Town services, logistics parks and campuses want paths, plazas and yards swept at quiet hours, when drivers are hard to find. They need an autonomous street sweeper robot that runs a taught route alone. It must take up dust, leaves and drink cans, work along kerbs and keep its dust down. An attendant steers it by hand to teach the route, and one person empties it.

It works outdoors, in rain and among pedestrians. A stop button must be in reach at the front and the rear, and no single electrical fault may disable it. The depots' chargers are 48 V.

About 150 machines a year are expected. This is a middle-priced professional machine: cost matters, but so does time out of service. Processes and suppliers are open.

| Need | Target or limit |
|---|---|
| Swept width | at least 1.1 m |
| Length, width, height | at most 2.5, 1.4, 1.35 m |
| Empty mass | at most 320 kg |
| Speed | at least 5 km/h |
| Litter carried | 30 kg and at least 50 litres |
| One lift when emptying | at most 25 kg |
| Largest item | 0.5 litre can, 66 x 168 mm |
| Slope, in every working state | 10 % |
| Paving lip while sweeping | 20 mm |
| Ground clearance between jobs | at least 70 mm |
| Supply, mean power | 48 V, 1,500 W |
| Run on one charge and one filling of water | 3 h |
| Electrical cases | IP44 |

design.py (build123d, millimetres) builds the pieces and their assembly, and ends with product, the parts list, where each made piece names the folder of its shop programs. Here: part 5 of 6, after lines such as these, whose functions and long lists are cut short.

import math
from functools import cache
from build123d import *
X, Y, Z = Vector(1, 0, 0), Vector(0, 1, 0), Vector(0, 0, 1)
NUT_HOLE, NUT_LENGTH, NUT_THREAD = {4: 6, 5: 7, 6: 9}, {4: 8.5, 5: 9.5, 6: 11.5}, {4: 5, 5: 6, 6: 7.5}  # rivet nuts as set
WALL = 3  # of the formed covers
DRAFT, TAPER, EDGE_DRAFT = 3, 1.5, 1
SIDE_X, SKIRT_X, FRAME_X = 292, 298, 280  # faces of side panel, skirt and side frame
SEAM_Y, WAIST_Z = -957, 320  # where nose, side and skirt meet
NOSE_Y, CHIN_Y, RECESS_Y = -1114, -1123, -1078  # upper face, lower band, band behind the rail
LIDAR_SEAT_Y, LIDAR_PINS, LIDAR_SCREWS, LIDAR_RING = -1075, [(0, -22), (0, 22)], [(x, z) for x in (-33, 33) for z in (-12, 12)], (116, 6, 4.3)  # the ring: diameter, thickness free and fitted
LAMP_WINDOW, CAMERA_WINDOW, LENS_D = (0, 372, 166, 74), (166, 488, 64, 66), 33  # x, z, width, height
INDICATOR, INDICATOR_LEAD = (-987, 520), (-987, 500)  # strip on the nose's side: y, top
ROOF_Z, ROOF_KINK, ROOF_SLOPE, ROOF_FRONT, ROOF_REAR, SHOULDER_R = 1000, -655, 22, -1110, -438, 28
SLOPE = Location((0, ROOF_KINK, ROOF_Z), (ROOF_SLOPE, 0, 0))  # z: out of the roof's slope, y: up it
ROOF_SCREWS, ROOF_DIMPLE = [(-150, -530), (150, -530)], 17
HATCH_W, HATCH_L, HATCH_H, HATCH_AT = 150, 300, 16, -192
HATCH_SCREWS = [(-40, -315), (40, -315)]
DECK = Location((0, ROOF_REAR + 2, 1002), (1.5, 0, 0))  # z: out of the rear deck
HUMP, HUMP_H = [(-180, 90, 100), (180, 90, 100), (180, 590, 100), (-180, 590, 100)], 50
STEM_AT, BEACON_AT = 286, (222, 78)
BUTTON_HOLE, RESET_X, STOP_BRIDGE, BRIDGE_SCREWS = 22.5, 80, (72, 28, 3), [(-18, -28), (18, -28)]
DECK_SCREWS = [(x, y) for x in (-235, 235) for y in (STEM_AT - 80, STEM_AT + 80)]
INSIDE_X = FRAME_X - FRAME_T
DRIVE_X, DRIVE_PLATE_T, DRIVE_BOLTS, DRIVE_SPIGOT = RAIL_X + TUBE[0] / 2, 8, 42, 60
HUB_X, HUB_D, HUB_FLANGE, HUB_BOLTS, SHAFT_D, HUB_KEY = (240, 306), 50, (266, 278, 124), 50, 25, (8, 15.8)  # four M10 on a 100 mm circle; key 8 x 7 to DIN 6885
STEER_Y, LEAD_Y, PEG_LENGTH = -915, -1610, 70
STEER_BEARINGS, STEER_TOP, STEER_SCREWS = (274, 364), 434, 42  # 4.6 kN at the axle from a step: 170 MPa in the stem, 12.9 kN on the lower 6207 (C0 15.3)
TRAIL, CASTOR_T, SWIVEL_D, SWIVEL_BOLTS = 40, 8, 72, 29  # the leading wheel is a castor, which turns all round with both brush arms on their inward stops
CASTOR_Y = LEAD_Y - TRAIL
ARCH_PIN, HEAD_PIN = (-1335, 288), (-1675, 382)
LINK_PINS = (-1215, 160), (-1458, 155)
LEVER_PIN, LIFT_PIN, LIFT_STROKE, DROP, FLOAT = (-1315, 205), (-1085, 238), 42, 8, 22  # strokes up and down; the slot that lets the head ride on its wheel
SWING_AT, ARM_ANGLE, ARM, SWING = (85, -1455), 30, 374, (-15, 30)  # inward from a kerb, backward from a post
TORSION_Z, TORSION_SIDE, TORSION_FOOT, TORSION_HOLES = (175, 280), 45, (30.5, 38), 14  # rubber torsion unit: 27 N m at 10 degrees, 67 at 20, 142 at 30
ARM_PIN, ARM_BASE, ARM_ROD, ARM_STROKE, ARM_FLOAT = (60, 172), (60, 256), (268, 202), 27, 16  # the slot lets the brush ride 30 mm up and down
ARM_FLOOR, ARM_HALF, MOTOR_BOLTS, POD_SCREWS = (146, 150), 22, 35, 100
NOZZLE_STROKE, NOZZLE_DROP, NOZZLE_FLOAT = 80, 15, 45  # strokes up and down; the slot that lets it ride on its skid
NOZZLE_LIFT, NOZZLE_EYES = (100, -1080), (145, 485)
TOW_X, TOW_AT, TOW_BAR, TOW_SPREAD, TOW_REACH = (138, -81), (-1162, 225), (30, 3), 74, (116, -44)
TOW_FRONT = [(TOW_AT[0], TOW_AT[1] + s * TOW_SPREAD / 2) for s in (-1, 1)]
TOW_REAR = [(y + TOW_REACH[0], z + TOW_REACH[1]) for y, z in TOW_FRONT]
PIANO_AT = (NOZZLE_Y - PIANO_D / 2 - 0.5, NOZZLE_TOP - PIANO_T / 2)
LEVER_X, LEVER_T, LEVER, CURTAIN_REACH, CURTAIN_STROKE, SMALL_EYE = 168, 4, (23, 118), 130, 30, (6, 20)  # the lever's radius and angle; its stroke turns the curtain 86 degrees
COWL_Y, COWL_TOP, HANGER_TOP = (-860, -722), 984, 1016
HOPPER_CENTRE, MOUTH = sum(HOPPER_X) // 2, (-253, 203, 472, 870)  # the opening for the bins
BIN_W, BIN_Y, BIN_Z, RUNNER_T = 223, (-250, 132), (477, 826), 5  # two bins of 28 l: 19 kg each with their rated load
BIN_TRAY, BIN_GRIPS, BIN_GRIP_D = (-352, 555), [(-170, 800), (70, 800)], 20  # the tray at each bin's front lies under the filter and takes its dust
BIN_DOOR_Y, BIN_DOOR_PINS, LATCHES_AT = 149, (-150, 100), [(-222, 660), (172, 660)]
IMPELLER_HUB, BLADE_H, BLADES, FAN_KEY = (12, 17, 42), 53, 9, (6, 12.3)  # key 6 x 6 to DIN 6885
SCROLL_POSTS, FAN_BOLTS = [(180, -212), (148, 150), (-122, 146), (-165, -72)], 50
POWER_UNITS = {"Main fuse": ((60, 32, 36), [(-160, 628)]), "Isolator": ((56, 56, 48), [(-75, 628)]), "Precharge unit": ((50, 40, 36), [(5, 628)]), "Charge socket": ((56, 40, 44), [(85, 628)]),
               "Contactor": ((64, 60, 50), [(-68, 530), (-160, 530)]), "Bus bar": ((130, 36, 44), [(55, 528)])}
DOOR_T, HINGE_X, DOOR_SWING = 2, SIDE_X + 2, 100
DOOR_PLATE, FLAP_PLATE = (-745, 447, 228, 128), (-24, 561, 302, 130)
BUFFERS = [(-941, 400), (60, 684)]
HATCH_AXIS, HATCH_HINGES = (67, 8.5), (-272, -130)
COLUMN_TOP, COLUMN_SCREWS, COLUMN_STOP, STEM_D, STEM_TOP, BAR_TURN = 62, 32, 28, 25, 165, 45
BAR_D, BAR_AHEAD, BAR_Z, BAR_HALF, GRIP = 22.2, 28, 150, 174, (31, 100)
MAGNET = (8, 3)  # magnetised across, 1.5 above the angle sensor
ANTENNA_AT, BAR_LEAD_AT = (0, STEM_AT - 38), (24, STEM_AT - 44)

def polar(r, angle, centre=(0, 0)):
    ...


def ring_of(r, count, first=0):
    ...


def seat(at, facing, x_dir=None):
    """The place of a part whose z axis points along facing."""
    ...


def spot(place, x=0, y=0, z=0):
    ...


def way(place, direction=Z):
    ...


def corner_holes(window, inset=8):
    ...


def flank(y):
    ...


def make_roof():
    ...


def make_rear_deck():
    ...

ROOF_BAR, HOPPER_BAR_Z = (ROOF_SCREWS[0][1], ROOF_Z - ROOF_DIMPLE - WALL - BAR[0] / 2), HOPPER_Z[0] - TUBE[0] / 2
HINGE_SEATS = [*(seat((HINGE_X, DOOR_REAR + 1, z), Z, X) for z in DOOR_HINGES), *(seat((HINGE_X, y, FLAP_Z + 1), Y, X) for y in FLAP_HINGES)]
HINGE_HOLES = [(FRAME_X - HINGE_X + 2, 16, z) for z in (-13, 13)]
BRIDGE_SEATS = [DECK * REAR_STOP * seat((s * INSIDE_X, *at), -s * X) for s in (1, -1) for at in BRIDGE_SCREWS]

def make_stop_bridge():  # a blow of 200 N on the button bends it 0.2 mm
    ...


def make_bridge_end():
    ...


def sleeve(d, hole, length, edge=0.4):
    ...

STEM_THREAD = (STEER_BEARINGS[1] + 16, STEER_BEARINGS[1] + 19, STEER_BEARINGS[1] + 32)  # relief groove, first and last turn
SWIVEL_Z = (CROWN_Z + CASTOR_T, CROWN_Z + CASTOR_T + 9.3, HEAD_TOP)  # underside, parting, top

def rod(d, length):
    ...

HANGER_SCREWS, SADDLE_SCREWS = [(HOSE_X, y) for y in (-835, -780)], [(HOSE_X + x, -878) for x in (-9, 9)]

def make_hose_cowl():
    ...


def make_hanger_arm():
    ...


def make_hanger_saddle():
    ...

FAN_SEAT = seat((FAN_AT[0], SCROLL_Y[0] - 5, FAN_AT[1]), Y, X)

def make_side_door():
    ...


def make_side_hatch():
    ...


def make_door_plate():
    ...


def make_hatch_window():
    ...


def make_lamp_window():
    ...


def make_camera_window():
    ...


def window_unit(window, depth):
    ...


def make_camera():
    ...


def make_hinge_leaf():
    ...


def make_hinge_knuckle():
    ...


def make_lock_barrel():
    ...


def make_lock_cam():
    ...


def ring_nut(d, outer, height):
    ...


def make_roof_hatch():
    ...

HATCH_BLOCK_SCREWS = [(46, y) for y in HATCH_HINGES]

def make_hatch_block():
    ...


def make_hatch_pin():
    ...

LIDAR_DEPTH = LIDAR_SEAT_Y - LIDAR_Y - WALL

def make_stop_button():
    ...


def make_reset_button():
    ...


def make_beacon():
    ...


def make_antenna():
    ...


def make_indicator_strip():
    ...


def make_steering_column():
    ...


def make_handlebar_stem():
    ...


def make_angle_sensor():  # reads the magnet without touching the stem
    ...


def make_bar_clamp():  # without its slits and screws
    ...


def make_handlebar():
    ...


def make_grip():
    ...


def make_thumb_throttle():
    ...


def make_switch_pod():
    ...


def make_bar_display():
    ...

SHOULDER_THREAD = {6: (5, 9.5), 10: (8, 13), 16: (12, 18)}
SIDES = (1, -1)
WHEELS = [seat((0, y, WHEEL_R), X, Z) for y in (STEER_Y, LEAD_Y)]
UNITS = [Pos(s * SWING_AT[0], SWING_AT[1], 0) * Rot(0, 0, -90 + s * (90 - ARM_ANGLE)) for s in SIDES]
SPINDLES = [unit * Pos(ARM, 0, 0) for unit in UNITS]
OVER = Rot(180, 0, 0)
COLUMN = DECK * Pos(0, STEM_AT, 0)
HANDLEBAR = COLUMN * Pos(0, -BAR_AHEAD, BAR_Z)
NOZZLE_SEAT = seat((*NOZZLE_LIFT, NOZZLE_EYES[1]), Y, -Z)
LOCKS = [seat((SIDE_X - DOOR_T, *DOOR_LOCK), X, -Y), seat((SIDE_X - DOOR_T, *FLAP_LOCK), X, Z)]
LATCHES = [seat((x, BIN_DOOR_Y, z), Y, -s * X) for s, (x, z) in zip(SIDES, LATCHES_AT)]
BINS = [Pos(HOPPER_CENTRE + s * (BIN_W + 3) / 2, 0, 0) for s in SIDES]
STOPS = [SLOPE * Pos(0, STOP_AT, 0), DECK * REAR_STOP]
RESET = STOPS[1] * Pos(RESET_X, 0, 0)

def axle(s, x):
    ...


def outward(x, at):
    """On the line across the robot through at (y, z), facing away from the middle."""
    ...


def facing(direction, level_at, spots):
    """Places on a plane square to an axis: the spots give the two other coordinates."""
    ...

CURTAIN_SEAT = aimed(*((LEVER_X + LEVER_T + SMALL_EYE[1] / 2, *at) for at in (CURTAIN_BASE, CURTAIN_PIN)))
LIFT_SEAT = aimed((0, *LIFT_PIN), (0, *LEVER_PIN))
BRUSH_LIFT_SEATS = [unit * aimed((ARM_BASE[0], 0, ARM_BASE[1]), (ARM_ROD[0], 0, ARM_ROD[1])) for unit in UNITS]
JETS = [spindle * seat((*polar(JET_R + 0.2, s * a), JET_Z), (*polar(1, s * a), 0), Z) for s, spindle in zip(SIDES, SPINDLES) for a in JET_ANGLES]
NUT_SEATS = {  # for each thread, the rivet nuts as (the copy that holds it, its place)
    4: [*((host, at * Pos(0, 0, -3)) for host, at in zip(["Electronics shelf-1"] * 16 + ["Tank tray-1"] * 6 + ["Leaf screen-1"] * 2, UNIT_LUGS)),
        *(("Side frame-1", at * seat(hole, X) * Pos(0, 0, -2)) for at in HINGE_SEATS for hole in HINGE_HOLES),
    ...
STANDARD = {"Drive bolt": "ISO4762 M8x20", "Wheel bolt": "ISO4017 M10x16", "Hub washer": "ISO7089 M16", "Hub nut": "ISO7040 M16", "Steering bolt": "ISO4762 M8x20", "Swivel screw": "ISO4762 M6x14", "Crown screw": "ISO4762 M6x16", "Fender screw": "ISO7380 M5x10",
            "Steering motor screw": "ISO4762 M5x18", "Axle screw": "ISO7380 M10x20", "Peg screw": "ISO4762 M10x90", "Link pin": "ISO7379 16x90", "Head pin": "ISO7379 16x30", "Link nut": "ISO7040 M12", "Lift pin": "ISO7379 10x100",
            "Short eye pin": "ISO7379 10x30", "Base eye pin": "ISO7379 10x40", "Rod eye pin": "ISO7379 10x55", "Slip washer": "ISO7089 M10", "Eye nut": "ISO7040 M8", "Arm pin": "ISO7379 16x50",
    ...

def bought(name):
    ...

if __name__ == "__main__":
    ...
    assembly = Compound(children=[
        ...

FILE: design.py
        seat((LAMP_WINDOW[0], CHIN_Y + WALL, LAMP_WINDOW[1]), -Y, X) * window_unit(LAMP_WINDOW, 30),  # Head lamp-1
        seat((CAMERA_WINDOW[0], NOSE_Y + WALL, CAMERA_WINDOW[1]), -Y, X) * make_camera(),  # Camera-1
        make_lamp_window(),  # Lamp window-1
        make_camera_window(),  # Camera window-1
        *[at * bought("Sensor screw") for y, window in ((CHIN_Y, LAMP_WINDOW), (NOSE_Y, CAMERA_WINDOW)) for at in facing(-Y, y - 3, corner_holes(window))],  # Sensor screw
        *[seat((s * flank(INDICATOR[0]), INDICATOR[0], WAIST_Z + 3), (*polar(s, -s * DRAFT), 0), (*polar(s, 90 - s * DRAFT), 0)) * make_indicator_strip() for s in SIDES],  # Indicator strip
        make_roof(),  # Roof-1
        *[at * bought("Roof screw") for at in (*facing(Z, ROOF_Z - ROOF_DIMPLE, ROOF_SCREWS), *(SLOPE * Pos(*xy) for xy in HATCH_SCREWS))],  # Roof screw
        SLOPE * make_roof_hatch(),  # Roof hatch-1
        *[SLOPE * Pos(0, y, 0) * make_hatch_block() for y in HATCH_HINGES],  # Hatch block
        *[SLOPE * Pos(*at, -WALL) * OVER * bought("Block screw") for at in HATCH_BLOCK_SCREWS],  # Block screw
        *[SLOPE * seat((HATCH_AXIS[0], HATCH_AT + s * 4, HATCH_AXIS[1]), s * Y) * make_hatch_pin() for s in SIDES],  # Hatch pin
        make_hose_cowl(),  # Hose cowl-1
        make_hanger_arm(),  # Hanger arm-1
        make_hanger_saddle(),  # Hanger saddle-1
        *[at * bought("Hanger screw") for at in facing(Z, COWL_TOP + 4, HANGER_SCREWS)],  # Hanger screw
        *[at * bought("Saddle screw") for at in facing(Z, HANGER_TOP, SADDLE_SCREWS)],  # Saddle screw
        *[at * sleeve(60, 22.3, 1, 0) for at in STOPS],  # Legend plate
        *[at * Pos(0, 0, 1) * make_stop_button() for at in STOPS],  # Stop button
        *[at * Pos(0, 0, -WALL - t) * OVER * ring_nut(22, 30, 6) for at, t in zip(STOPS, (0, STOP_BRIDGE[2]))],  # Stop button nut
        STOPS[1] * Pos(0, 0, -WALL) * make_stop_bridge(),  # Stop bridge-1
        *[STOPS[1] * Pos(s * (INSIDE_X - STOP_BRIDGE[2] / 2), 0, 0) * make_bridge_end() for s in SIDES],  # Bridge end
        *[at * Pos(0, 0, STOP_BRIDGE[2]) * bought("Bridge screw") for at in BRIDGE_SEATS],  # Bridge screw
        RESET * make_reset_button(),  # Reset button-1
        RESET * Pos(0, 0, -WALL - STOP_BRIDGE[2]) * OVER * ring_nut(22, 30, 6),  # Reset nut-1
        DECK * make_rear_deck(),  # Rear deck-1
        *[DECK * Pos(*at) * bought("Deck screw") for at in DECK_SCREWS],  # Deck screw
        DECK * Pos(*BEACON_AT) * make_beacon(),  # Beacon-1
        DECK * Pos(*BEACON_AT, -WALL) * OVER * ring_nut(22, 30, 6),  # Beacon nut-1
        DECK * Pos(*ANTENNA_AT, HUMP_H) * make_antenna(),  # Antenna-1
        DECK * Pos(*ANTENNA_AT, HUMP_H - WALL) * OVER * ring_nut(8, 14, 4),  # Antenna nut-1

        make_side_door(),  # Side door-1
        make_door_plate(),  # Door plate-1
        make_side_hatch(),  # Side hatch-1
        make_hatch_window(),  # Hatch window-1
        *[at * bought("Plate screw") for t, window in ((2, DOOR_PLATE), (3, FLAP_PLATE)) for at in facing(X, SIDE_X + t, corner_holes(window, 10))],  # Plate screw
        *[at * make_hinge_leaf() for at in HINGE_SEATS],  # Hinge leaf
        *[at * make_hinge_knuckle() for at in HINGE_SEATS],  # Hinge knuckle
        *[at * seat(hole, X) * bought("Hinge screw") for at in HINGE_SEATS for hole in HINGE_HOLES],  # Hinge screw
        *[at * make_lock_barrel() for at in LOCKS],  # Lock barrel
        *[at * make_lock_cam() for at in LOCKS],  # Lock cam
        *[at * Pos(0, 0, t) * ring_nut(19, 24, 3) for at, t in zip(LOCKS + LATCHES, (DOOR_T, DOOR_T, 3, 3))],  # Lock bezel
        *[outward(FRAME_X, at) * rod(12, SIDE_X - DOOR_T - FRAME_X + 1) for at in BUFFERS],  # Door buffer

        COLUMN * make_steering_column(),  # Steering column-1
        *[COLUMN * Pos(*at, 9) * bought("Column screw") for at in ring_of(COLUMN_SCREWS, 4, 45)],  # Column screw
        COLUMN * make_angle_sensor(),  # Angle sensor-1
        COLUMN * Pos(0, 0, 2) * rod(*MAGNET),  # Angle magnet-1
        *[COLUMN * Pos(0, y, -WALL - 4) * OVER * bought("Angle sensor screw") for y in (-26, 26)],  # Angle sensor screw
        COLUMN * make_handlebar_stem(),  # Handlebar stem-1
        COLUMN * seat((0, STEM_D / 2, COLUMN_STOP), Y) * bought("Stem stop"),  # Stem stop-1
        COLUMN * make_bar_clamp(),  # Bar clamp-1
        HANDLEBAR * seat((-BAR_HALF, 0, 0), X) * make_handlebar(),  # Handlebar-1
        *[HANDLEBAR * seat((s * BAR_HALF, 0, 0), s * X) * make_grip() for s in SIDES],  # Grip
        HANDLEBAR * Pos(-60, 0, 0) * make_thumb_throttle(),  # Thumb throttle-1
        HANDLEBAR * Pos(58, 0, 0) * make_switch_pod(),  # Switch pod-1
        HANDLEBAR * Pos(-35, 0, 0) * make_bar_display(),  # Bar display-1
    ])

    def of(name, first=1, last=None):
        """The names of a piece's copies."""
        return [f"{name}-{k}" for k in range(first, (last or first) + 1)]

    def one(*names):
        return [f"{name}-1" for name in names]

    def made(material, finish, *names):
        return {name: {"folder": name.lower().replace(" ", "_"), "material": material, "finish": finish} for name in names}

    def unit(what, grams, finish="black paint", material="aluminium", **more):
        return {"bought": what, "grams": grams, "finish": finish, "material": material, **more}

    def thread(male, d, pitch, z0, z1, spots=((0, 0),)):
        return [{"male": male, "d": d, "pitch": pitch, "from": [*at, z0], "to": [*at, z1]} for at in spots]

    def pair(what, fixed, moving, **threads):
        """The two parts of a bought unit that moves, each as (name, grams)."""
        return {name: unit(what, grams, *look, **({"threads": threads[role]} if role in threads else {}))
                for role, (name, grams), look in (("case", fixed, ()), ("output", moving, ("steel", "steel")))}

    BLACK_SCREWS = ("Core screw", "Knuckle bolt", "Arm pin", "Link pin", "Head pin", "Link nut", "Base eye pin", "Eye nut", "Peg screw", "Sensor screw", "Housing screw", "Front skirt screw", "Curtain screw", "Curtain nut", "Small eye pin", "Saddle screw", "Clip screw", "Clip washer")

    def screw(name, size):
        """Machine screws without a lock nut are bought with a nylon locking patch (DIN 267-28), which spares the plastics."""
        finish = "black zinc flake steel" if name in BLACK_SCREWS else "zinc flake steel"
        if size.startswith("ISO7379"):
            d, length = (int(v) for v in size.split()[1].split("x"))
            m, end = SHOULDER_THREAD[d]
            return {"bought": f"shoulder screw {size}", "finish": finish, "material": "steel", "threads": thread(True, m, {5: 0.8, 8: 1.25, 12: 1.75}[m], -length, -length - end)}
        return {"bought": size, "finish": finish, **({"material": "steel"} if size.startswith("WASHER") else {})}

    RIVET_NUTS = {4: ("Small rivet nut", 0.7), 5: ("Medium rivet nut", 0.8), 6: ("Large rivet nut", 1)}
    NUTS = [(host, f"{RIVET_NUTS[d][0]}-{k}", at) for d, seats in NUT_SEATS.items() for k, (host, at) in enumerate(seats, 1)]

    def nuts_in(host):
        return [nut for holder, nut, _ in NUTS if holder == host]

    GREEN, BLACK, GREY = "#8cc63f", "#1c1c1e", "#7d8088"
    pieces = {
        **made("mild steel S235", f"{BLACK} paint", "Frame rail", "Front member", "Cross member", "Cross bar", "Tank bar", "Hopper bar", "Roof bar", "Deck bar", "Side frame", "Drive plate", "Steering plate", "Horn plate",
               "Horn cap", "Nozzle hanger", "Tow bar", "Tow hanger", "Tow arm", "Tow link", "Tow tie", "Skirt post", "Nose bracket", "Lidar bracket", "Stop bridge", "Bridge end", "Roof bracket", "Nose post", "Side post", "Power plate", "Rear plate", "Column plate", "Fork crown", "Fork leg",
               "Link tube", "Link plate", "Head cheek", "Head top plate", "Head bottom plate", "Head lug", "Housing post", "Swing lug", "Castor crown", "Knuckle plate", "Knuckle tube", "Knuckle cheek", "Arm side", "Arm floor", "Front skirt", "Left ledge", "Right ledge",
               "Battery tray", "Battery stop", "Rail post", "Handlebar", "Curtain strip", "Curtain lever", "Flap band"),
        **made("structural steel S355", f"{BLACK} paint", "Steering stem", "Guard rail"),
        **made("wear steel 450 HB", f"{BLACK} paint", "Nozzle skid"),
        **made("mild steel S235", f"{GREEN} paint", "Side door", "Side hatch", "Door plate", "Socket flange", "Hose socket", "Wand holder"),
        **made("free-cutting steel 11SMnPb30", f"{BLACK} paint", "Wheel hub"),
        **made("free-cutting steel 11SMnPb30", "zinc steel", "Wheel axle", "Axle spacer", "Bearing spacer", "Arch spacer", "Rail spacer"),
        **made("stainless steel 304", f"{BLACK} paint", "Nozzle hood", "Nozzle wall", "Nozzle brow", "Nozzle neck", "Nozzle lug", "Tow lug", "Actuator lug"),
        **made("stainless steel 304", "stainless steel", "Hose spigot", "Tank strap", "Bin handle", "Leaf screen", "Hatch pin"),
        **made("aluminium 6061-T6", f"{BLACK} paint", "Small rim", "Arch link", "Handlebar stem", "Axle peg"),
        **made("aluminium 6061-T6", "anodised aluminium", "Steering housing", "Brush hub"),
        **made("aluminium 6061-T6", "aluminium", "Inlet duct", "Inlet spout", "Bin ridge", "Scroll post", "Impeller hub", "Wing post", "Bin grip", "Door pin"),
        **made("aluminium 5052-H32", "aluminium", "Hopper floor", "Hopper roof", "Hopper front", "Filter wall", "Hopper flange", "Inlet baffle", "Litter wall", "Fan scroll", "Fan plate", "Bin tub", "Bin front", "Bin door",
               "Bin side", "Bin guide", "Shed strip", "Hopper tab", "Scroll tongue", "Tank tray", "Tank stop", "Tank cheek", "Impeller disc", "Impeller blade", "Impeller ring", "Electronics shelf"),
        **made("ASA", f"{GREEN} plastic", "Left side panel", "Right side panel", "Left wing", "Right wing", "Nose", "Roof", "Rear deck", "Tail cover", "Left pod", "Right pod"),
        **made("ASA", f"{BLACK} plastic", "Left skirt", "Right skirt"),
        **made("PA12", f"{GREY} paint", "Left arch cheek", "Right arch cheek"),
        **made("ASA", f"{GREY} plastic", "Left head housing", "Right head housing", "Left fender", "Right fender"),
        **made("PP", "#2c2c30 plastic", "Brush collar"),
        **made("PA12", f"{GREEN} paint", "Rail cover", "Roof hatch", "Hose cowl"),
        **made("PA12", "#3a3c40 plastic", "Hanger arm", "Hanger saddle"),
        **made("PA12", f"{BLACK} plastic", "Hatch block", "Steering column", "Exhaust louvre", "Board cover"),
        **made("acetal (POM)", f"{BLACK} plastic", "Bin runner", "Wand clip", "Float block", "Float washer"),
        **made("acrylic", "#26282c plastic", "Lamp window", "Camera window"),
        **made("acrylic", "#3c4150 plastic", "Hatch window"),
        **made("HDPE", "white plastic", "Water tank"),
        **made("rubber EPDM", "black rubber", "Nozzle curtain", "Nozzle flap"),
        **made("FR4", "green", "Control board"),
        **{name: screw(name, size) for name, size in STANDARD.items()},
        **{name: unit(f"flush-head rivet nut M{d}", d / 4, "zinc steel", "steel", threads=thread(False, d, pitch, NUT_THREAD[d] - NUT_LENGTH[d], -NUT_LENGTH[d])) for d, (name, pitch) in RIVET_NUTS.items()},
        **pair("brushless gear motor 48 V 500 W 30:1 with spring brake, encoder and wheel bearings", ("Wheel gearmotor", 7000), ("Wheel gearmotor shaft", 580),
               case=thread(False, 8, 1.25, 0, -20, ring_of(DRIVE_BOLTS, 4, 45)), output=thread(True, 16, 2, HUB_X[1] - DRIVE_X + 25, HUB_X[1] - DRIVE_X - 2)),
        **pair("brushless gear motor 48 V 60 W 360:1 with absolute encoder, hollow shaft 25", ("Steering gearmotor", 2200), ("Steering gearmotor output", 450)),
        **pair("sealed castor swivel 72, double ball race, 400 kg", ("Swivel ring", 190), ("Swivel hub", 380), case=thread(False, 6, 1, SWIVEL_Z[2], SWIVEL_Z[2] - 9, ring_of(SWIVEL_BOLTS, 4)),
               output=thread(False, 6, 1, SWIVEL_Z[0], SWIVEL_Z[0] + 9, ring_of(SWIVEL_BOLTS, 4))),
        **pair("rubber torsion spring unit 27 x 100 with foot, 30 degrees each way", ("Torsion housing", 480), ("Torsion core", 170),
               output=[t for z, depth in zip(TORSION_Z, (20, -20)) for t in thread(False, 8, 1.25, z, z + depth, ring_of(TORSION_HOLES, 4))]),
        **pair("brushless gear motor 48 V 250 W 20:1 with Hall sensors, IP65", ("Brush gearmotor", 3000), ("Brush gearmotor shaft", 250), case=thread(False, 6, 1, 0, -15, ring_of(MOTOR_BOLTS, 4, 45))),
        **pair("brushless motor 48 V 1200 W 5000 rpm with Hall sensors", ("Fan motor", 5200), ("Fan motor shaft", 170), case=thread(False, 6, 1, 0, -15, ring_of(FAN_BOLTS, 4, 45)), output=thread(False, 6, 1, 41, 25)),
        **pair("self-locking linear actuator 24 V 80 W 4000 N, stroke 50, with limit switches and potentiometer", ("Lift actuator", 1500), ("Lift actuator rod", 500)),
        **pair("self-locking linear actuator 24 V 25 W 750 N, stroke 35, with limit switches and potentiometer", ("Brush actuator", 700), ("Brush actuator rod", 250)),
        **pair("self-locking linear actuator 24 V 25 W 500 N, stroke 100, with limit switches and potentiometer", ("Nozzle actuator", 750), ("Nozzle actuator rod", 350)),
        **pair("self-locking linear actuator 24 V 6 W 80 N, stroke 30, with limit switches, IP65", ("Curtain actuator", 85), ("Curtain actuator rod", 20)),
        **{name: unit("stainless continuous hinge 50 x 1.5, 450 long", 160, material="stainless steel") for name in ("Hood hinge", "Curtain hinge")},
        "Tow bush": unit("flanged polymer plain bearing 10 x 12 x 9", 0.6, "black plastic", "plastic"),
        **{name: unit("compressible suction hose 100 of PU-coated fabric on a wire helix, 4:1, with rubber cuffs", grams, "black rubber", material)
           for name, grams, material in (("Nozzle hose", 110, "fabric"), ("Hose cuff", 25, "rubber"))},
        "Angle sensor": unit("two-channel contactless Hall angle sensor 3.3 V", 30, "black plastic", "PA6"), "Angle magnet": unit("diametric neodymium magnet 8 x 3", 1.1, "nickel", "steel"),
        **pair("quarter-turn compression latch M19 x 1 with wing handle and detent", ("Latch barrel", 25), ("Latch cam", 35), case=thread(True, 19, 1, 6, 0)),
        **pair("quarter-turn cam lock M19 x 1 with detent", ("Lock barrel", 25), ("Lock cam", 25), case=thread(True, 19, 1, 6, 0)),
        "Hinge leaf": unit("steel hinge 46 with 100 degree stop", 25, material="steel"), "Hinge knuckle": unit("steel hinge 46 with 100 degree stop", 25, material="steel"),
        "Lock bezel": unit("bezel nut M19 x 1", 4, "chrome", "brass", threads=thread(False, 19, 1, 0, 3)),
        "Rear rim": unit("wheel 350 x 84, foam-filled tyre on a steel rim, 4 holes on 100", 1900, material="steel"),
        "Rear tyre": unit("wheel 350 x 84, foam-filled tyre on a steel rim, 4 holes on 100", 4200, "black rubber", "rubber"),
        "Small tyre": unit("solid press-on tyre 240 x 64", 2000, "black rubber", "rubber"),
        **{f"{name} bearing {ring}": unit(f"BEARING {number}-2RS", grams * share, "steel", "steel") for name, number, grams in (("Steering", 6207, 290), ("Wheel", 6204, 108))
           for ring, share in (("outer", 0.75), ("inner", 0.25))},
        "Steering key": unit("parallel key DIN 6885 A 8 x 7 x 32", 13, "steel", "steel"),
        **{name: unit("low-head shoulder screw M5 x 9, shoulder 6 x 3, with locking patch", 4, finish, "steel", threads=thread(True, 5, 0.8, -12, -WALL))
           for name, finish in (("Panel screw", "zinc flake steel"), ("Skirt screw", "black zinc flake steel"))},
        "Stem nut": unit("self-locking bearing nut M35 x 1.5 with nylon ring", 90, "zinc steel", "steel", threads=thread(False, 35, 1.5, 2, 12)),
        "Link bush": unit("flanged polymer plain bearing 16 x 18 x 9", 1, "black plastic", "plastic"),
        "Arm bush": unit("flanged polymer plain bearing 16 x 18 x 13", 1, "black plastic", "plastic"),
        "Disc brush": unit("conical side brush 430, polypropylene bristles", 1500, "#10141c plastic", "PP"),
        "Spray jet": unit("spray jet with anti-drip valve, 6 mm line", 4, "black plastic", "ABS"), "Spray wand": unit("hand spray wand 560 with trigger valve", 380, "black plastic", "PP"),
        "Suction hose": unit("wire-reinforced smooth suction hose 100", 900, "black rubber", "rubber"), "Hose clamp": unit("worm-drive hose clamp 90-110", 35, "black paint", "stainless steel"),
        "Panel filter": unit("pleated polyester panel filter 440 x 280 x 80, 3.4 m2, with gasket", 1400, "white plastic", "polyester"),
        "Filter shaker": unit("vibration motor 24 V 20 W", 600), "Water pump": unit("diaphragm pump 24 V 30 W 4 l/min with pressure switch", 750),
        "Valve block": unit("manifold with two solenoid valves 24 V 5 W and a through port, 8 and 6 mm lines", 260, "black plastic", "PA6"),
        "Hose reel": unit("spring-rewind hose reel with 4 m of 6 mm line", 900, "black plastic", "PP"), "Level switch": unit("push-in float switch 3.3 V with seal", 15, "black rubber", "rubber EPDM"),
        "Door seal": unit("self-adhesive hollow sponge seal 12 x 9, 60 N/m at 6", 45, "black foam", "foam"),
        "Tank cap": unit("vented push-in filler cap 40", 40, "black rubber", "rubber EPDM"), "Tank outlet": unit("push-in tank outlet with strainer, 8 mm line", 6, "black rubber", "rubber EPDM"),
        "Battery": unit("LiFePO4 battery 48 V 100 Ah in a sealed 19-inch 3U case, with BMS protection, thermistors, fuse, CAN and a blind-mate plug", 45000, "dark grey paint", "steel"),
        "Battery socket": unit("floating touch-proof blind-mate socket 48 V 150 A with 4 data contacts, IP65 when mated", 220, "black plastic", "PA6"),
        "Computer": unit("fanless navigation computer 24 V 30 W with GNSS, IMU, 4G and CAN", 800, "black anodised aluminium"),
        "Wheel controller": unit("two-channel brushless controller 48 V 2 x 30 A with brake outputs, safe torque off, CAN", 650, "aluminium"),
        "Motor controller": unit("brushless controller 48 V 30 A with safe torque off, CAN", 220, "aluminium"), "Actuator controller": unit("six-channel H-bridge 48 V in, 24 V out, 6 x 8 A, with enable input, CAN", 260, "aluminium"),
        "Converter": unit("DC-DC converter 48 V to 24 V 15 A", 280, "aluminium"), "Fan controller": unit("brushless controller 48 V 70 A with safe torque off, CAN", 480, "aluminium"),
        "Safety relay": unit("two-channel safety relay 24 V 3 W with monitored reset, feedback loop and 7 contacts 6 A, in an IP65 case", 260, "yellow plastic", "PA6"),
        "Board gasket": unit("self-adhesive EPDM sponge gasket 166 x 96 x 3", 2, "black foam", "foam"), "Vent plug": unit("push-in membrane vent 8, IP67", 0.6, "black rubber", "rubber EPDM"),
        "Cable entry": unit("slit push-in cable entry strip 134 x 16 for 8 leads, IP54", 24, "black rubber", "rubber EPDM"),
        "Precharge unit": unit("precharge resistor 22 ohm 50 W for 48 V, with a delay relay", 120, "aluminium"),
        "Main fuse": unit("fuse 58 V 125 A in holder", 90, "black plastic", "PA6"), "Isolator": unit("battery isolator switch 48 V 150 A", 180, "red plastic", "PA6"),
        "Contactor": unit("contactor 48 V 125 A with mirror contact, coil 24 V", 380, "black plastic", "PA6"), "Charge socket": unit("charging socket 48 V 50 A with two contacts that its plug opens", 110, "grey plastic", "PA6"),
        "Bus bar": unit("covered two-pole bus bar 48 V 150 A with six switched and two unswitched branch fuses", 320, "black plastic", "PA6"),
        "Sonar": unit("addressable ultrasonic sensor 24 V, RS-485, push-in 22", 15, "#34363c plastic", "ABS"),
        "Lidar": unit("solid-state flash lidar 24 V 8 W, 100 mm, 120 x 45 degrees", 480, "#2a1512 plastic", threads=thread(False, 4, 0.7, -LIDAR_DEPTH, 9 - LIDAR_DEPTH, LIDAR_SCREWS)),
        "Lidar ring": unit("self-adhesive EPDM sponge ring 116 x 100 x 6", 2, "black foam", "foam"),
        "Head lamp": unit("LED work lamp 24 V 12 W", 260, threads=thread(False, 4, 0.7, 0, -8, corner_holes((0, 0, *LAMP_WINDOW[2:])))),
        "Camera": unit("wide-angle depth camera 24 V 3 W", 130, "dark grey paint", threads=thread(False, 4, 0.7, 0, -8, corner_holes((0, 0, *CAMERA_WINDOW[2:])))),
        "Indicator strip": unit("self-adhesive LED indicator strip 24 V 2 W", 8, "black plastic", "silicone"),
        "Stop button": unit("emergency stop switch 22 mm, 2 NC, 24 V", 60, "#c0201c plastic", "PA6", threads=thread(True, 22, 1, 0, -14)),
        "Legend plate": unit("round legend plate 60 for a 22 mm button", 3, "dark grey plastic", "ABS"), "Stop button nut": unit("ring nut M22 x 1", 3, "black plastic", "PA6", threads=thread(False, 22, 1, 0, 6)),
        "Reset button": unit("push button switch 22 mm, 1 NO, 24 V, IP65", 35, "#1f4fa8 plastic", "PA6", threads=thread(True, 22, 1, 0, -14)),
        "Reset nut": unit("ring nut M22 x 1", 3, "black plastic", "PA6", threads=thread(False, 22, 1, 0, 6)),
        "Beacon": unit("LED beacon 24 V 2 W", 40, "#b01420 plastic", "PC", threads=thread(True, 22, 1, 0, -14)), "Beacon nut": unit("ring nut M22 x 1", 3, "black plastic", "PA6", threads=thread(False, 22, 1, 0, 6)),
        "Antenna": unit("GNSS and 4G stub antenna", 25, "black plastic", "ABS", threads=thread(True, 8, 0.75, 0, -12)), "Antenna nut": unit("ring nut M8 x 0.75", 3, "brass", "brass", threads=thread(False, 8, 0.75, 0, 4)),
        "Rail plug": unit("tube plug 32 x 3", 6, "black rubber", "rubber EPDM"), "Small grommet": unit("push-in grommet 12", 0.6, "black rubber", "rubber EPDM"),
        "Push rivet": unit("barbed push rivet 3 for a cable tie", 0.2, "black plastic", "PA6"), "Hub cap": unit("push-on nut cap M16", 35, "black rubber", "rubber EPDM"),
        "Large grommet": unit("push-in grommet 30", 2, "black rubber", "rubber EPDM"), "Door buffer": unit("self-adhesive rubber buffer 12 x 11", 1, "black rubber", "rubber"),
        "Bar clamp": unit("handlebar clamp 25 to 22.2", 190), "Grip": unit("handlebar grip 22.2", 50, "black rubber", "rubber"),
        "Thumb throttle": unit("two-channel Hall thumb throttle 3.3 V with hold-to-run contact and handlebar clamp", 45, "black plastic", "ABS"), "Switch pod": unit("switch pod 24 V with handlebar clamp", 50, "black plastic", "ABS"),
        "Bar display": unit("charge display 24 V with handlebar clamp", 30, "black plastic", "ABS"),
    }
    pieces["Steering stem"]["threads"] = thread(True, 35, 1.5, STEM_THREAD[2], STEM_THREAD[1])

    HANDS = list(enumerate(("left", "right"), 1))

    def half(name, k, each):
        """The copies of the left (1) or right (2) side."""
        return of(name, each * (k - 1) + 1, each * k)

    bodies = {"frame": one("Frame rail"),
              "fork": [*one("Steering stem", "Fork crown", "Stem nut", "Bearing spacer", "Steering key", "Steering gearmotor output", "Wheel axle", "Axle screw", "Axle peg", "Peg screw"), *of("Fork leg", 1, 2),
                       *of("Steering bearing inner", 1, 2), *of("Wheel bearing inner", 1, 2), *of("Axle spacer", 1, 2)],
              **{name: [*of("Small rim", k), *of("Small tyre", k), *half("Wheel bearing outer", k, 2)] for k, name in ((1, "steered wheel"), (2, "leading wheel"))},
              "arch": [*one("Arch link", "Left arch cheek", "Right arch cheek"), *of("Cheek screw", 1, 3), *of("Link bush", 1, 4)],
              "lower link": [*of("Link tube", 1, 2), *of("Link plate", 1, 2), *of("Link bush", 5, 8)],
              "lift pin": [*one("Lift pin", "Eye nut"), *of("Float block", 1, 2), *of("Float washer", 1, 2)], "lift case": one("Lift actuator"), "lift rod": [*one("Lift actuator rod", "Short eye pin"), "Eye nut-2"],
              "head": [*one("Head top plate", "Head bottom plate", "Left head housing", "Right head housing", "Head pin", "Swivel ring"), *of("Head cheek", 1, 2), *of("Head lug", 1, 2), *of("Swing lug", 1, 4), *of("Housing post", 1, 4),
                       *of("Housing screw", 1, 4), "Link pin-3", *of("Link nut", 3, 4), *of("Swivel screw", 1, 4), *of("Torsion core", 1, 2), *of("Core screw", 1, 16)],
              "castor": [*one("Castor crown", "Swivel hub", "Left fender", "Right fender"), *of("Fork leg", 3, 4), *of("Crown screw", 1, 4), *of("Fender screw", 1, 4), "Wheel axle-2", *of("Axle screw", 2, 3), *of("Axle spacer", 3, 4),
                         *of("Wheel bearing inner", 3, 4)],
              "nozzle case": one("Nozzle actuator"), "nozzle rod": one("Nozzle actuator rod"), "nozzle pin": ["Short eye pin-2", "Eye nut-3"],
              "tow arms": [*of("Tow arm", 1, 2), *one("Tow tie"), *of("Tow bush", 1, 4)], **{f"{hand} tow link": [f"Tow link-{k}", f"Tow bush-{4 + k}", f"Tow bush-{6 + k}"] for k, hand in HANDS},
              "nozzle": [*one("Nozzle hood", "Nozzle wall", "Nozzle brow", "Nozzle flap", "Flap band", "Nozzle skid", "Nozzle neck", "Hood hinge", "Actuator lug", "Small eye pin"), *of("Nozzle lug", 1, 2), *of("Tow lug", 1, 4),
                         *(f"Tow {what}-{k}" for what in ("pin", "nut") for k in (3, 4, 7, 8)), "Hose cuff-1", "Hose clamp-4", *of("Curtain screw", 7, 11), *of("Skid screw", 1, 2), *of("Curtain nut", 7, 13)],
              "curtain": [*one("Curtain hinge", "Nozzle curtain", "Curtain strip", "Curtain lever"), "Small eye pin-2", *of("Curtain screw", 1, 6), *of("Curtain nut", 1, 6)],
              "curtain case": one("Curtain actuator"), "curtain rod": one("Curtain actuator rod"),
              "impeller": [*one("Fan motor shaft", "Impeller hub", "Impeller disc", "Impeller ring", "Impeller washer", "Impeller screw"), *of("Impeller blade", 1, BLADES)],
              "bin door": [*one("Bin door", "Tail cover", "Bin handle"), *nuts_in("Bin door-1"), *of("Tail screw", 1, 4), *of("Handle screw", 1, 2), *of("Latch barrel", 1, 2), *of("Lock bezel", 3, 4)],
              "right latch": of("Latch cam", 1), "left latch": of("Latch cam", 2),
              "door": [*one("Side door", "Door plate", "Lock barrel", "Lock bezel"), *nuts_in("Side door-1"), *of("Plate screw", 1, 4), *of("Hinge knuckle", 1, 2)],
              "side hatch": [*one("Side hatch", "Hatch window"), "Lock barrel-2", "Lock bezel-2", *nuts_in("Side hatch-1"), *of("Plate screw", 5, 8), *of("Hinge knuckle", 3, 4)],
              **{f"{name} cam": of("Lock cam", k) for k, name in enumerate(("door", "side hatch"), 1)},
              "roof hatch": [*one("Roof hatch"), *of("Hatch pin", 1, 2)],
              "handlebar": [*one("Handlebar stem", "Stem stop", "Angle magnet", "Bar clamp", "Handlebar", "Thumb throttle", "Switch pod", "Bar display"), *of("Grip", 1, 2)]}
    for k, hand in HANDS:
        bodies |= {f"{hand} wheel": [c for name, each in (("Wheel gearmotor shaft", 1), ("Wheel hub", 1), ("Hub washer", 1), ("Hub nut", 1), ("Hub cap", 1), ("Rear rim", 1), ("Rear tyre", 1), ("Wheel bolt", 4)) for c in half(name, k, each)],
                   f"{hand} knuckle": [*(c for name, each in (("Torsion housing", 1), ("Knuckle plate", 1), ("Knuckle bolt", 4), ("Knuckle cheek", 2), ("Knuckle tube", 1), ("Arm bush", 2), ("Base eye pin", 1))
                                         for c in half(name, k, each)), f"Eye nut-{3 + 2 * k}"],
                   f"{hand} arm": [*(c for name, each in (("Arm side", 2), ("Arm floor", 1), ("Arm pin", 1), ("Brush gearmotor", 1), ("Brush motor screw", 4), ("Pod screw", 3), ("Spray jet", 2))
                                     for c in half(name, k, each)), f"{hand.title()} pod-1", f"Link nut-{4 + k}"],
                   f"{hand} slip pin": [f"Rod eye pin-{k}", *half("Slip washer", k, 2), f"Eye nut-{4 + 2 * k}"],
                   f"{hand} bin": [c for name, each in (("Bin tub", 1), ("Bin side", 2), ("Bin front", 1), ("Bin grip", 2), ("Bin runner", 2), ("Runner screw", 6), ("Runner nut", 6)) for c in half(name, k, each)],
                   f"{hand} actuator": of("Brush actuator", k), f"{hand} rod": of("Brush actuator rod", k),
                   f"{hand} brush": [c for name, each in (("Brush gearmotor shaft", 1), ("Brush hub", 1), ("Cross pin", 1), ("Brush collar", 1), ("Disc brush", 1), ("Brush bolt", 3)) for c in half(name, k, each)]}

    def joined(how, these, those):
        return [[a, b, how] for a in these for b in those]

    def paired(how, these, those):
        return [[a, b, how] for a, b in zip(these, those)]

    CROSSING = [*one("Front member"), *of("Cross member", 1, 3)]
    BARS = [*of("Cross bar", 1, 2), *of("Tank bar", 1, 2), *one("Hopper bar", "Roof bar"), *of("Deck bar", 1, 2)]
    HOPPER_SHELL = one("Hopper floor", "Hopper roof")
    # Steel is MIG welded; stainless steel, aluminium and the hinges are TIG welded. Sonars, louvre and jets are bedded in a sealant that a knife cuts.
    joins = [*joined("weld", CROSSING, of("Frame rail", 1, 2)), *joined("weld", CROSSING + BARS, of("Side frame", 1, 2)), *paired("weld", of("Drive plate", 1, 2), of("Frame rail", 1, 2)),
             *joined("weld", one("Steering plate"), CROSSING[:2]), *joined("weld", of("Horn plate", 1, 2), one("Front member", "Steering plate", "Horn cap")),
             *joined("weld", of("Nozzle hanger", 1, 2), one("Front member")), *joined("weld", one("Nose bracket"), [*one("Cross bar", "Tank bar"), *of("Nose post", 1, 2)]),
             *joined("weld", one("Lidar bracket"), one("Tank bar")), *joined("weld", one("Stop bridge"), of("Bridge end", 1, 2)),
             *joined("weld", one("Roof bracket"), one("Cross bar")), *paired("weld", of("Side post", 1, 2), of("Side frame", 1, 2)), *joined("weld", one("Tank tray"), [*of("Tank stop", 1, 2), *of("Tank cheek", 1, 2)]),
             *joined("weld", one("Battery tray", "Battery stop"), of("Frame rail", 1, 2)), *joined("weld", one("Battery tray"), one("Battery stop")),
             *joined("weld", one("Guard rail"), of("Rail post", 1, 4)), *joined("weld", one("Hopper flange"), of("Door pin", 1, 2)),
             *joined("weld", one("Hopper roof"), [*of("Shed strip", 1, 2), *of("Hopper tab", 1, 2)]), *([host, nut, "crimp"] for host, nut, _ in NUTS),
             *joined("weld", one("Power plate"), ["Cross bar-2", "Hopper bar-1"]), *joined("weld", of("Rear plate", 1, 2), of("Cross member", 3)), *paired("weld", of("Rear plate", 1, 2), of("Side frame", 1, 2)),
             *joined("weld", one("Column plate"), of("Deck bar", 1, 2)),
             *joined("weld", one("Fork crown"), [*one("Steering stem"), *of("Fork leg", 1, 2)]), *joined("weld", of("Link plate", 1, 2), of("Link tube", 1, 2)),
             *joined("weld", of("Head cheek", 1, 2), one("Head top plate", "Head bottom plate")), *joined("weld", one("Castor crown"), of("Fork leg", 3, 4)), *joined("weld", [*of("Head lug", 1, 2), *of("Housing post", 1, 4)], one("Head top plate")),
             *joined("weld", one("Front skirt"), [*one("Left ledge", "Right ledge"), *of("Skirt post", 1, 2)]), *joined("weld", one("Right ledge"), of("Nozzle neck", 2)),
             *joined("weld", one("Socket flange"), one("Hose socket", "Hose spigot", "Wand holder")), *paired("weld", of("Tow bar", 1, 2), of("Horn plate", 1, 2)),
             *joined("weld", one("Tow tie"), of("Tow arm", 1, 2)), *paired("press", [*of("Tow arm", 1, 2) * 2, *of("Tow link", 1, 2) * 2], of("Tow bush", 1, 8)),
             *joined("weld", one("Nozzle hood"), [*one("Nozzle wall", "Nozzle brow", "Nozzle neck", "Hood hinge", "Actuator lug"), *of("Nozzle lug", 1, 2), *of("Tow lug", 1, 4)]),
             *joined("weld", one("Nozzle brow"), one("Hood hinge")), *joined("weld", one("Curtain strip"), one("Curtain lever")),
             *joined("clamp", ["Hose cuff-1"], ["Hose clamp-4", "Nozzle neck-1"]), *joined("clamp", ["Hose cuff-2"], ["Hose clamp-3", "Nozzle neck-2"]), *joined("glue", one("Nozzle hose"), of("Hose cuff", 1, 2)),
             *joined("weld", HOPPER_SHELL[:1], HOPPER_SHELL[1:]), *joined("weld", HOPPER_SHELL, one("Hopper front", "Filter wall", "Hopper flange")),
             *joined("weld", one("Inlet duct"), one("Hopper front", "Filter wall", "Inlet spout")), *joined("weld", one("Inlet baffle", "Litter wall"), one("Hopper roof", "Bin ridge")), *joined("weld", of("Bin guide", 1, 4), HOPPER_SHELL[:1]),
             *joined("weld", one("Hopper front"), [*one("Fan scroll", "Scroll tongue"), *of("Scroll post", 1, 4)]),
             *joined("weld", one("Impeller hub"), one("Impeller disc")), *joined("weld", of("Impeller blade", 1, BLADES), one("Impeller disc", "Impeller ring")),
             *joined("weld", one("Side door"), of("Hinge knuckle", 1, 2)), *joined("weld", one("Side hatch"), of("Hinge knuckle", 3, 4)),
             *joined("press", one("Steering housing"), of("Steering bearing outer", 1, 2)), *joined("press", one("Arch link"), of("Link bush", 1, 4)),
             *joined("press", one("Electronics shelf"), of("Standoff", 1, 4)), *joined("press", one("Filter wall"), of("Filter nut", 1, 5)), *joined("press", one("Guard rail"), one("Rail plug")),
             *paired("press", [*of("Side frame", 1, 2), *one("Hopper roof", "Rear deck", "Nose")], of("Small grommet", 1, 5)), *paired("press", one("Front skirt", "Front skirt", "Tank tray"), of("Large grommet", 1, 3)),
             *joined("glue", one("Electronics shelf"), one("Board gasket")), *joined("press", one("Board cover"), [*of("Cable entry", 1, 2), *one("Vent plug")]),
             *joined("press", one("Water tank"), one("Tank cap", "Tank outlet", "Level switch")),
             *joined("press", one("Handlebar"), of("Grip", 1, 2)), *joined("glue", one("Handlebar stem"), one("Angle magnet")),
             *joined("glue", one("Nose"), [*of("Sonar", 1, 5), *of("Indicator strip", 1, 2)]), *joined("glue", one("Lidar"), one("Lidar ring")),
             *paired("glue", [*one("Left skirt", "Right skirt"), *of("Rear plate", 1, 2), *one("Left skirt", "Right skirt", "Hopper roof", "Hopper roof")], of("Sonar", 6, 13)),
             *paired("press", one("Nose", "Nose", "Left skirt", "Left skirt", "Right skirt", "Right skirt"), of("Push rivet", 1, 6)), *paired("press", of("Hub nut", 1, 2), of("Hub cap", 1, 2)),
             *joined("glue", one("Right side panel"), one("Exhaust louvre")), *joined("glue", one("Left fender"), one("Right fender")),
             *joined("glue", one("Roof"), one("Hose cowl")), *joined("glue", one("Roof hatch"), of("Hatch pin", 1, 2)), *joined("glue", one("Hopper flange"), one("Door seal")),
             *joined("glue", one("Side frame"), of("Door buffer", 1, 2)), *joined("rests", one("Spray wand"), one("Socket flange")),
             *joined("clamp", one("Suction hose"), [*of("Hose clamp", 1, 2), *one("Inlet duct", "Hose spigot")]), *joined("clamp", one("Bar clamp"), one("Handlebar stem", "Handlebar")),
             *joined("clamp", one("Handlebar"), one("Thumb throttle", "Switch pod", "Bar display"))]
    for k, hand in HANDS:
        joins += [*joined("weld", [f"Knuckle plate-{k}", f"Knuckle tube-{k}"], half("Knuckle cheek", k, 2)), *joined("weld", of("Head cheek", k), half("Swing lug", k, 2)), *joined("weld", of("Arm floor", k), half("Arm side", k, 2)),
                  *joined("press", of("Small rim", k), [*of("Small tyre", k), *half("Wheel bearing outer", k, 2)]), *joined("press", of("Link tube", k), of("Link bush", 3 + 2 * k, 4 + 2 * k)),
                  *joined("weld", half("Bin side", k, 2), [f"Bin tub-{k}", f"Bin front-{k}", *half("Bin grip", k, 2)]), *joined("weld", of("Bin tub", k), of("Bin front", k)),
                  *joined("press", of("Knuckle tube", k), half("Arm bush", k, 2)), *joined("weld", of("Tow bar", k), half("Tow hanger", k, 2)),
                  *joined("press", of("Brush hub", k), of("Cross pin", k)), *joined("glue", one(f"{hand.title()} pod"), half("Spray jet", k, 2)),
                  *joined("glue", one(f"{hand.title()} wing"), half("Wing post", k, 3))]

    def xyz(v):
        return [c + 0.0 for c in Vector(v)]

    def hinge(name, on, moves, at, axis, **more):
        return {"name": name, "type": "hinge", "on": on, "moves": moves, "at": xyz(at), "axis": xyz(axis), **more}

    def slide(name, on, moves, at, axis, stroke, back=0, **more):
        return {**hinge(name, on, moves, at, axis), "type": "slide", "range": [-back, stroke], **more}

    UNLATCHED, DOOR_AWAY = {"right latch": 90, "left latch": 90}, 550
    # At work the lift actuator is drawn in, so its pin floats in the horn's slots and the head rides on the leading wheel, 30 mm down to 50 mm up.
    # That wheel is a castor, so the robot steers with its head down. The brush actuators stand right out, their pins float in the arms' slots, and each brush
    # bears with its arm's own weight, 75 N: 9 N m at a friction of 0.6. With the head lifted for a kerb, the computer holds turns to 0.1 g and slopes to 8 %.
    joints = [hinge("steering", "frame", "fork", (0, STEER_Y, STEER_BEARINGS[0]), Z, range=[-60, 60]),
              hinge("steered wheel", "fork", "steered wheel", WHEELS[0].position, X), hinge("castor", "head", "castor", (0, CASTOR_Y, SWIVEL_Z[1]), Z), hinge("leading wheel", "castor", "leading wheel", WHEELS[1].position, X),
              hinge("arch", "frame", "arch", (0, *ARCH_PIN), -X), hinge("head", "arch", "head", (0, *HEAD_PIN), X), hinge("lower link", "frame", "lower link", (0, *LINK_PINS[0]), -X),
              slide("head float", "frame", "lift pin", (0, *LIFT_PIN), -Y, FLOAT, holds_by="load"), hinge("lift case", "lift pin", "lift case", (0, *LIFT_PIN), X),
              slide("head lift", "lift case", "lift rod", spot(LIFT_SEAT, 120), way(LIFT_SEAT, X), LIFT_STROKE, DROP, after={"head float": 0}),
              hinge("tow arms", "frame", "tow arms", (TOW_X[0], *TOW_FRONT[0]), X), hinge("nozzle", "tow arms", "nozzle", (TOW_X[0], *TOW_REAR[0]), X),
              *(hinge(f"{hand} tow link", "frame", f"{hand} tow link", (x, *TOW_FRONT[1]), X) for (k, hand), x in zip(HANDS, TOW_X)), hinge("nozzle case", "frame", "nozzle case", NOZZLE_SEAT.position, X),
              slide("nozzle lift", "nozzle case", "nozzle rod", spot(NOZZLE_SEAT, 170), Z, NOZZLE_STROKE, NOZZLE_DROP, after={"nozzle float.slide": 0}),
              slide("nozzle float", "nozzle", "nozzle pin", (*NOZZLE_LIFT, NOZZLE_EYES[0]), -Z, NOZZLE_FLOAT, holds_by="load", type="turn-slide", about=xyz(X)),
              hinge("curtain", "nozzle", "curtain", (0, *PIANO_AT), -X), hinge("curtain case", "nozzle", "curtain case", CURTAIN_SEAT.position, X),
              slide("curtain lift", "curtain case", "curtain rod", spot(CURTAIN_SEAT, 70), Y, CURTAIN_STROKE), hinge("fan", "frame", "impeller", FAN_SEAT.position, Y),
              hinge("handlebar", "frame", "handlebar", spot(COLUMN, z=COLUMN_STOP), way(COLUMN), range=[-BAR_TURN, BAR_TURN], holds_by="hand"),
              hinge("roof hatch", "frame", "roof hatch", spot(SLOPE, HATCH_AXIS[0], HATCH_AT, HATCH_AXIS[1]), way(SLOPE, Y), range=[0, 180], holds_by="hand"),
              hinge("door", "frame", "door", HINGE_SEATS[0].position, Z, range=[0, DOOR_SWING], after={"door lock": 90}, holds_by="hand"),
              hinge("side hatch", "frame", "side hatch", HINGE_SEATS[2].position, Y, range=[0, DOOR_SWING], after={"side hatch lock": 90}, holds_by="hand"),
              slide("bin door", "frame", "bin door", (HOPPER_CENTRE, BIN_DOOR_Y, HOPPER_BAR_Z), Y, DOOR_AWAY, after=UNLATCHED, comes_out=True),
              *(hinge(f"{hand} latch", "bin door", f"{hand} latch", at.position, way(at), range=[0, 90], holds_by=[f"Latch barrel-{k}", f"Latch cam-{k}"]) for k, (hand, at) in enumerate(zip(("right", "left"), LATCHES), 1)),
              *(slide(f"{hand} bin", "frame", f"{hand} bin", spot(at, z=BIN_Z[0]), Y, BIN_DOOR_Y - BIN_TRAY[0], after={**UNLATCHED, "bin door": DOOR_AWAY}, comes_out=True, lifts_off=True) for (k, hand), at in zip(HANDS, BINS)),
              *(hinge(f"{name} lock", name, f"{name} cam", at.position, way(at), range=[0, 90], holds_by=[f"Lock barrel-{k}", f"Lock cam-{k}"]) for k, (name, at) in enumerate(zip(("door", "side hatch"), LOCKS), 1))]
    loops = [{"between": ["lower link", "head"], "at": [0, *LINK_PINS[1]], "axis": xyz(X)}, {"between": ["lift rod", "arch"], "at": [0, *LEVER_PIN], "axis": xyz(X)},
             *({"between": [f"{hand} tow link", "nozzle"], "at": [x, *TOW_REAR[1]], "axis": xyz(X)} for (k, hand), x in zip(HANDS, TOW_X)),
             {"between": ["nozzle rod", "nozzle pin"], "at": [*NOZZLE_LIFT, NOZZLE_EYES[0]], "axis": xyz(X)}, {"between": ["curtain rod", "curtain"], "at": xyz(spot(CURTAIN_SEAT, CURTAIN_REACH)), "axis": xyz(X)}]
    stops = [*({"joint": "head float", "at": at, "between": one("Float block", "Horn plate")} for at in (0, FLOAT)), *({"joint": "handlebar", "at": s * BAR_TURN, "between": one("Stem stop", "Steering column")} for s in SIDES),
             *({"joint": "nozzle float.slide", "at": at, "between": ["Short eye pin-2", "Nozzle lug-1"]} for at in (0, NOZZLE_FLOAT)),
             {"joint": "door", "at": 0, "between": one("Side door", "Door buffer")}, {"joint": "door", "at": DOOR_SWING, "between": one("Hinge knuckle", "Hinge leaf")},
             {"joint": "side hatch", "at": 0, "between": ["Side hatch-1", "Door buffer-2"]}, {"joint": "side hatch", "at": DOOR_SWING, "between": ["Hinge knuckle-3", "Hinge leaf-3"]},
             {"joint": "bin door", "at": 0, "between": one("Bin door", "Door seal")}, *({"joint": f"{hand} bin", "at": 0, "between": [f"Bin tub-{k}", "Filter wall-1"]} for k, hand in HANDS), *({"joint": "roof hatch", "at": a, "between": one("Roof hatch", "Roof")} for a in (0, 180))]
    # Only the wheels have brakes; the actuators hold by their self-locking screws
    drives = [{"joint": "steering", "by": one("Steering gearmotor", "Steering gearmotor output"), "rated": 40, "peak": 70, "speed": 45},
              {"joint": "head lift", "by": one("Lift actuator", "Lift actuator rod"), "rated": 4000, "peak": 5000, "speed": 6, "brake": True},
              {"joint": "nozzle lift", "by": one("Nozzle actuator", "Nozzle actuator rod"), "rated": 500, "peak": 650, "speed": 15, "brake": True},
              {"joint": "curtain lift", "by": one("Curtain actuator", "Curtain actuator rod"), "rated": 80, "peak": 110, "speed": 30, "brake": True},
              {"joint": "fan", "by": one("Fan motor", "Fan motor shaft"), "rated": 2.3, "peak": 5, "speed": 30000}]
    for (k, hand), s, place, spindle, lift in zip(HANDS, SIDES, UNITS, SPINDLES, BRUSH_LIFT_SEATS):
        joints += [hinge(f"{hand} wheel", "frame", f"{hand} wheel", axle(s, DRIVE_X).position, X),
                   hinge(f"{hand} swing", "head", f"{hand} knuckle", spot(place, z=sum(TORSION_Z) / 2), s * Z, range=list(SWING), holds_by=[f"Torsion core-{k}", f"Torsion housing-{k}"]),
                   hinge(f"{hand} arm", f"{hand} knuckle", f"{hand} arm", spot(place, ARM_PIN[0], 0, ARM_PIN[1]), way(place, -Y)),
                   hinge(f"{hand} actuator", f"{hand} knuckle", f"{hand} actuator", lift.position, way(place, -Y)),
                   slide(f"{hand} brush lift", f"{hand} actuator", f"{hand} rod", spot(lift, 110), way(lift, -X), ARM_STROKE, DROP, after={f"{hand} brush float.slide": 0}),
                   slide(f"{hand} brush float", f"{hand} arm", f"{hand} slip pin", spot(place, ARM_ROD[0], 0, ARM_ROD[1]), way(lift, X), ARM_FLOAT, holds_by="load", type="turn-slide", about=xyz(way(place, Y))),
                   hinge(f"{hand} brush", f"{hand} arm", f"{hand} brush", spot(spindle, z=ARM_FLOOR[1]), -s * Z)]
        loops += [{"between": [f"{hand} rod", f"{hand} slip pin"], "at": xyz(spot(place, ARM_ROD[0], 0, ARM_ROD[1])), "axis": xyz(way(place, Y))}]
        stops += [*({"joint": f"{hand} swing", "at": a, "between": [f"Knuckle plate-{k}", f"Swing lug-{2 * k}"]} for a in SWING),
                  *({"joint": f"{hand} brush float.slide", "at": a, "between": [f"Rod eye pin-{k}", f"Arm side-{2 * k}"]} for a in (0, ARM_FLOAT))]
        drives += [{"joint": f"{hand} wheel", "by": [f"Wheel gearmotor-{k}", f"Wheel gearmotor shaft-{k}"], "rated": 47, "peak": 110, "speed": 546, "brake": True},
                   {"joint": f"{hand} brush lift", "by": [f"Brush actuator-{k}", f"Brush actuator rod-{k}"], "rated": 750, "peak": 950, "speed": 10, "brake": True},
                   {"joint": f"{hand} brush", "by": [f"Brush gearmotor-{k}", f"Brush gearmotor shaft-{k}"], "rated": 13, "peak": 28, "speed": 900}]

    def put(copies, direction=None, travel=60, **more):
        return {"put": copies, **({"from": xyz(direction), "travel": travel} if direction is not None else {}), **more}

    def group(name, steps, direction=None, travel=60, **more):
        """Built aside, then put on."""
        return [{"group": name, "steps": steps}, put([f"@{name}"], direction, travel, **more)]

    def wheel_steps(k):
        return [put(of("Small rim", k)), put(of("Small tyre", k), X, 80),
                *(put([f"Wheel bearing outer-{n}", f"Wheel bearing inner-{n}"], s * X, 40) for s, n in zip(SIDES, (2 * k - 1, 2 * k))), put(of("Wheel axle", k), X, 90),
                *(put([copy], s * X, 30) for s, copy in zip(SIDES, half("Axle spacer", k, 2)))]

    def both(copies, travel, direction=X):
        """One from each side."""
        return [put([copy], s * direction, travel) for s, copy in zip(SIDES, copies)]

    def nut_steps(*hosts, travel=60, then=None):
        """Sets the rivet nuts of these copies, one step for each side; then is the way out from among the frame's tubes."""
        sides = {}
        for host, nut, at in NUTS:
            if host in hosts:
                sides.setdefault(tuple(round(c, 6) for c in way(at)), []).append(nut)
        return [put(nuts, path=[xyz(Vector(direction) * travel), xyz(then)]) if then else put(nuts, direction, travel) for direction, nuts in sides.items()]

    def lock_steps(k):
        return [put([f"Lock barrel-{k}", f"Lock cam-{k}"], -way(LOCKS[k - 1]), 12), put(of("Lock bezel", k), way(LOCKS[k - 1]), 20)]

    def brush_steps(k, hand, s):
        rear, along = s * way(UNITS[k - 1], Y), way(UNITS[k - 1], X)
        across = way(UNITS[k - 1], Y)
        knuckle = [put(of("Knuckle plate", k)), put(half("Knuckle cheek", k, 2), along), put(of("Knuckle tube", k), across), *both(half("Arm bush", k, 2), 20, across),
                   put([f"Torsion housing-{k}", f"Torsion core-{k}"], -along), put(half("Knuckle bolt", k, 4), -along)]
        arm = [put(of("Arm floor", k)), put(half("Arm side", k, 2), Z), put([f"Brush gearmotor-{k}", f"Brush gearmotor shaft-{k}"], Z, 130), put(half("Brush motor screw", k, 4), -Z, 30)]
        pod = [put(one(f"{hand.title()} pod")), *(put([copy], way(at), 30) for copy, at in zip(half("Spray jet", k, 2), JETS[2 * k - 2:]))]
        return [*group(f"{hand} knuckle", knuckle, along, 150), put(of("Core screw", 8 * k - 7, 8 * k - 4), -Z, 40), put(of("Core screw", 8 * k - 3, 8 * k), Z, 40),
                *group(f"{hand} arm", arm, along, 150), put(of("Arm pin", k), -rear, 72), put(of("Link nut", 4 + k), rear, 25),
                put([f"Brush actuator-{k}", f"Brush actuator rod-{k}"], path=[xyz(along * 25), [0, 0, 200]]), put(of("Base eye pin", k), rear, 60), put(of("Eye nut", 3 + 2 * k), -rear, 22),
                *both(half("Slip washer", k, 2), 20, across), put(of("Rod eye pin", k), rear, 80), put(of("Eye nut", 4 + 2 * k), -rear, 25), *group(f"{hand} pod", pod, Z, 200), put(half("Pod screw", k, 3), -Z, 30),
                put(of("Brush hub", k), -Z, 50), put(of("Cross pin", k), along, 50), put(of("Brush collar", k), -Z, 60), put(of("Disc brush", k), -Z, 60), put(half("Brush bolt", k, 3), -Z, 40)]

    UP, DOWN_SLOPE = way(DECK), way(SLOPE, -Y)
    frame_steps = [
        put(of("Frame rail", 1, 2)), put(CROSSING, Z), *both(of("Drive plate", 1, 2), 40), put(one("Steering plate"), Z), put(of("Horn plate", 1, 2), -Y, 120), put(one("Horn cap"), Z),
        put(of("Nozzle hanger", 1, 2), Z), *both(of("Tow bar", 1, 2), 30), put(of("Tow hanger", 1, 4), Y, 40),
        put(one("Battery tray"), Z), put([*one("Battery stop"), *of("Rear plate", 1, 2)], Z), put(of("Side frame", 2), -X), put(BARS, X, 600),
        put(one("Power plate"), X, 100), put(one("Side frame"), X), put(one("Nose bracket", "Lidar bracket"), -Y, 150), put(of("Nose post", 1, 2), -Y), put(one("Roof bracket"), Z, 200), *both(of("Side post", 1, 2), 30), put(one("Column plate"), UP),
        *nut_steps(*of("Side frame", 1, 2), *one("Roof bar", "Roof bracket"), *of("Deck bar", 1, 2), "Hopper bar-1", *of("Rear plate", 1, 2), *of("Tow bar", 1, 2)), *nut_steps("Front member-1", travel=20, then=-150 * Y),
        put(of("Sonar", 8, 9), Y, 30), *(step for k, s in enumerate(SIDES, 1) for step in nut_steps(f"Frame rail-{k}", travel=110, then=200 * s * X))]
    running_gear = [
        *(put([f"Wheel gearmotor-{k}", f"Wheel gearmotor shaft-{k}"], path=[[-6 * s, 0, 0], [0, 0, -150]]) for k, s in zip((1, 2), SIDES)),
        *(step for k, s in zip((1, 2), SIDES) for step in (put(half("Drive bolt", k, 4), s * X, 90), put(of("Wheel hub", k), s * X, 110), put(of("Hub washer", k), s * X, 40), put(of("Hub nut", k), s * X, 40),
                                                             put([f"Rear rim-{k}", f"Rear tyre-{k}"], s * X, 110), put(half("Wheel bolt", k, 4), s * X, 80), put(of("Hub cap", k), s * X, 40))),
        *group("steering head", [put(one("Steering housing")), put(one("Steering bearing outer", "Steering bearing inner"), -Z), put(one("Bearing spacer"), Z, 110),
                                 put(["Steering bearing outer-2", "Steering bearing inner-2"], Z, 80)], path=[[0, 0, 60], [0, -400, 0]]),
        put(of("Steering bolt", 1, 4), Z, 140),
        *group("fork", [put(one("Fork crown")), put(one("Steering stem"), Z, 30), put(of("Fork leg", 1, 2), -Z, 30), *group("steered wheel", wheel_steps(1), -Z, 200),
                        put(one("Axle screw"), -X, 40), put(one("Axle peg"), X, 40), put(one("Peg screw"), X, 100)], -Z, 300),
        put(one("Stem nut"), Z, 80), put(one("Steering key"), path=[[8, 0, 0], [0, 0, 60]]), put(one("Steering gearmotor", "Steering gearmotor output"), path=[[0, 0, 40], [0, 100, 0], [0, 0, 600]]),
        put(of("Steering motor screw", 1, 4), path=[[0, 0, 200], [0, 100, 0], [0, 0, 500]])]
    electrics = [
        *both(of("Small grommet", 1, 2), 20, -X), put(one("Battery socket"), -Y), put(of("Power screw", 17, 18), -Y),
        *group("electronics", [put(one("Electronics shelf")), *nut_steps("Electronics shelf-1"), put(of("Standoff", 1, 4), -Z, 20), put(one("Control board"), Z), put(of("Board screw", 1, 4), Z, 20),
                               put(one("Board gasket"), Z), put(one("Board cover"), Z), put([*of("Cable entry", 1, 2), *one("Vent plug")], Z, 20), put(of("Box screw", 1, 4), Z),
                               put([*one("Computer", "Wheel controller", "Actuator controller", "Converter", "Safety relay"), *of("Motor controller", 1, 3)], Z), put(of("Unit screw", 1, 16), Z, 60)],
               path=[[0, 0, 45], [0, 130, 0], [0, 0, 205], [0, 1000, 0]]),
        put(of("Shelf screw", 1, 4), Z, 140), put([*one(*POWER_UNITS), "Contactor-2"], X, 80), put(of("Power screw", 1, 14), X, 80)]
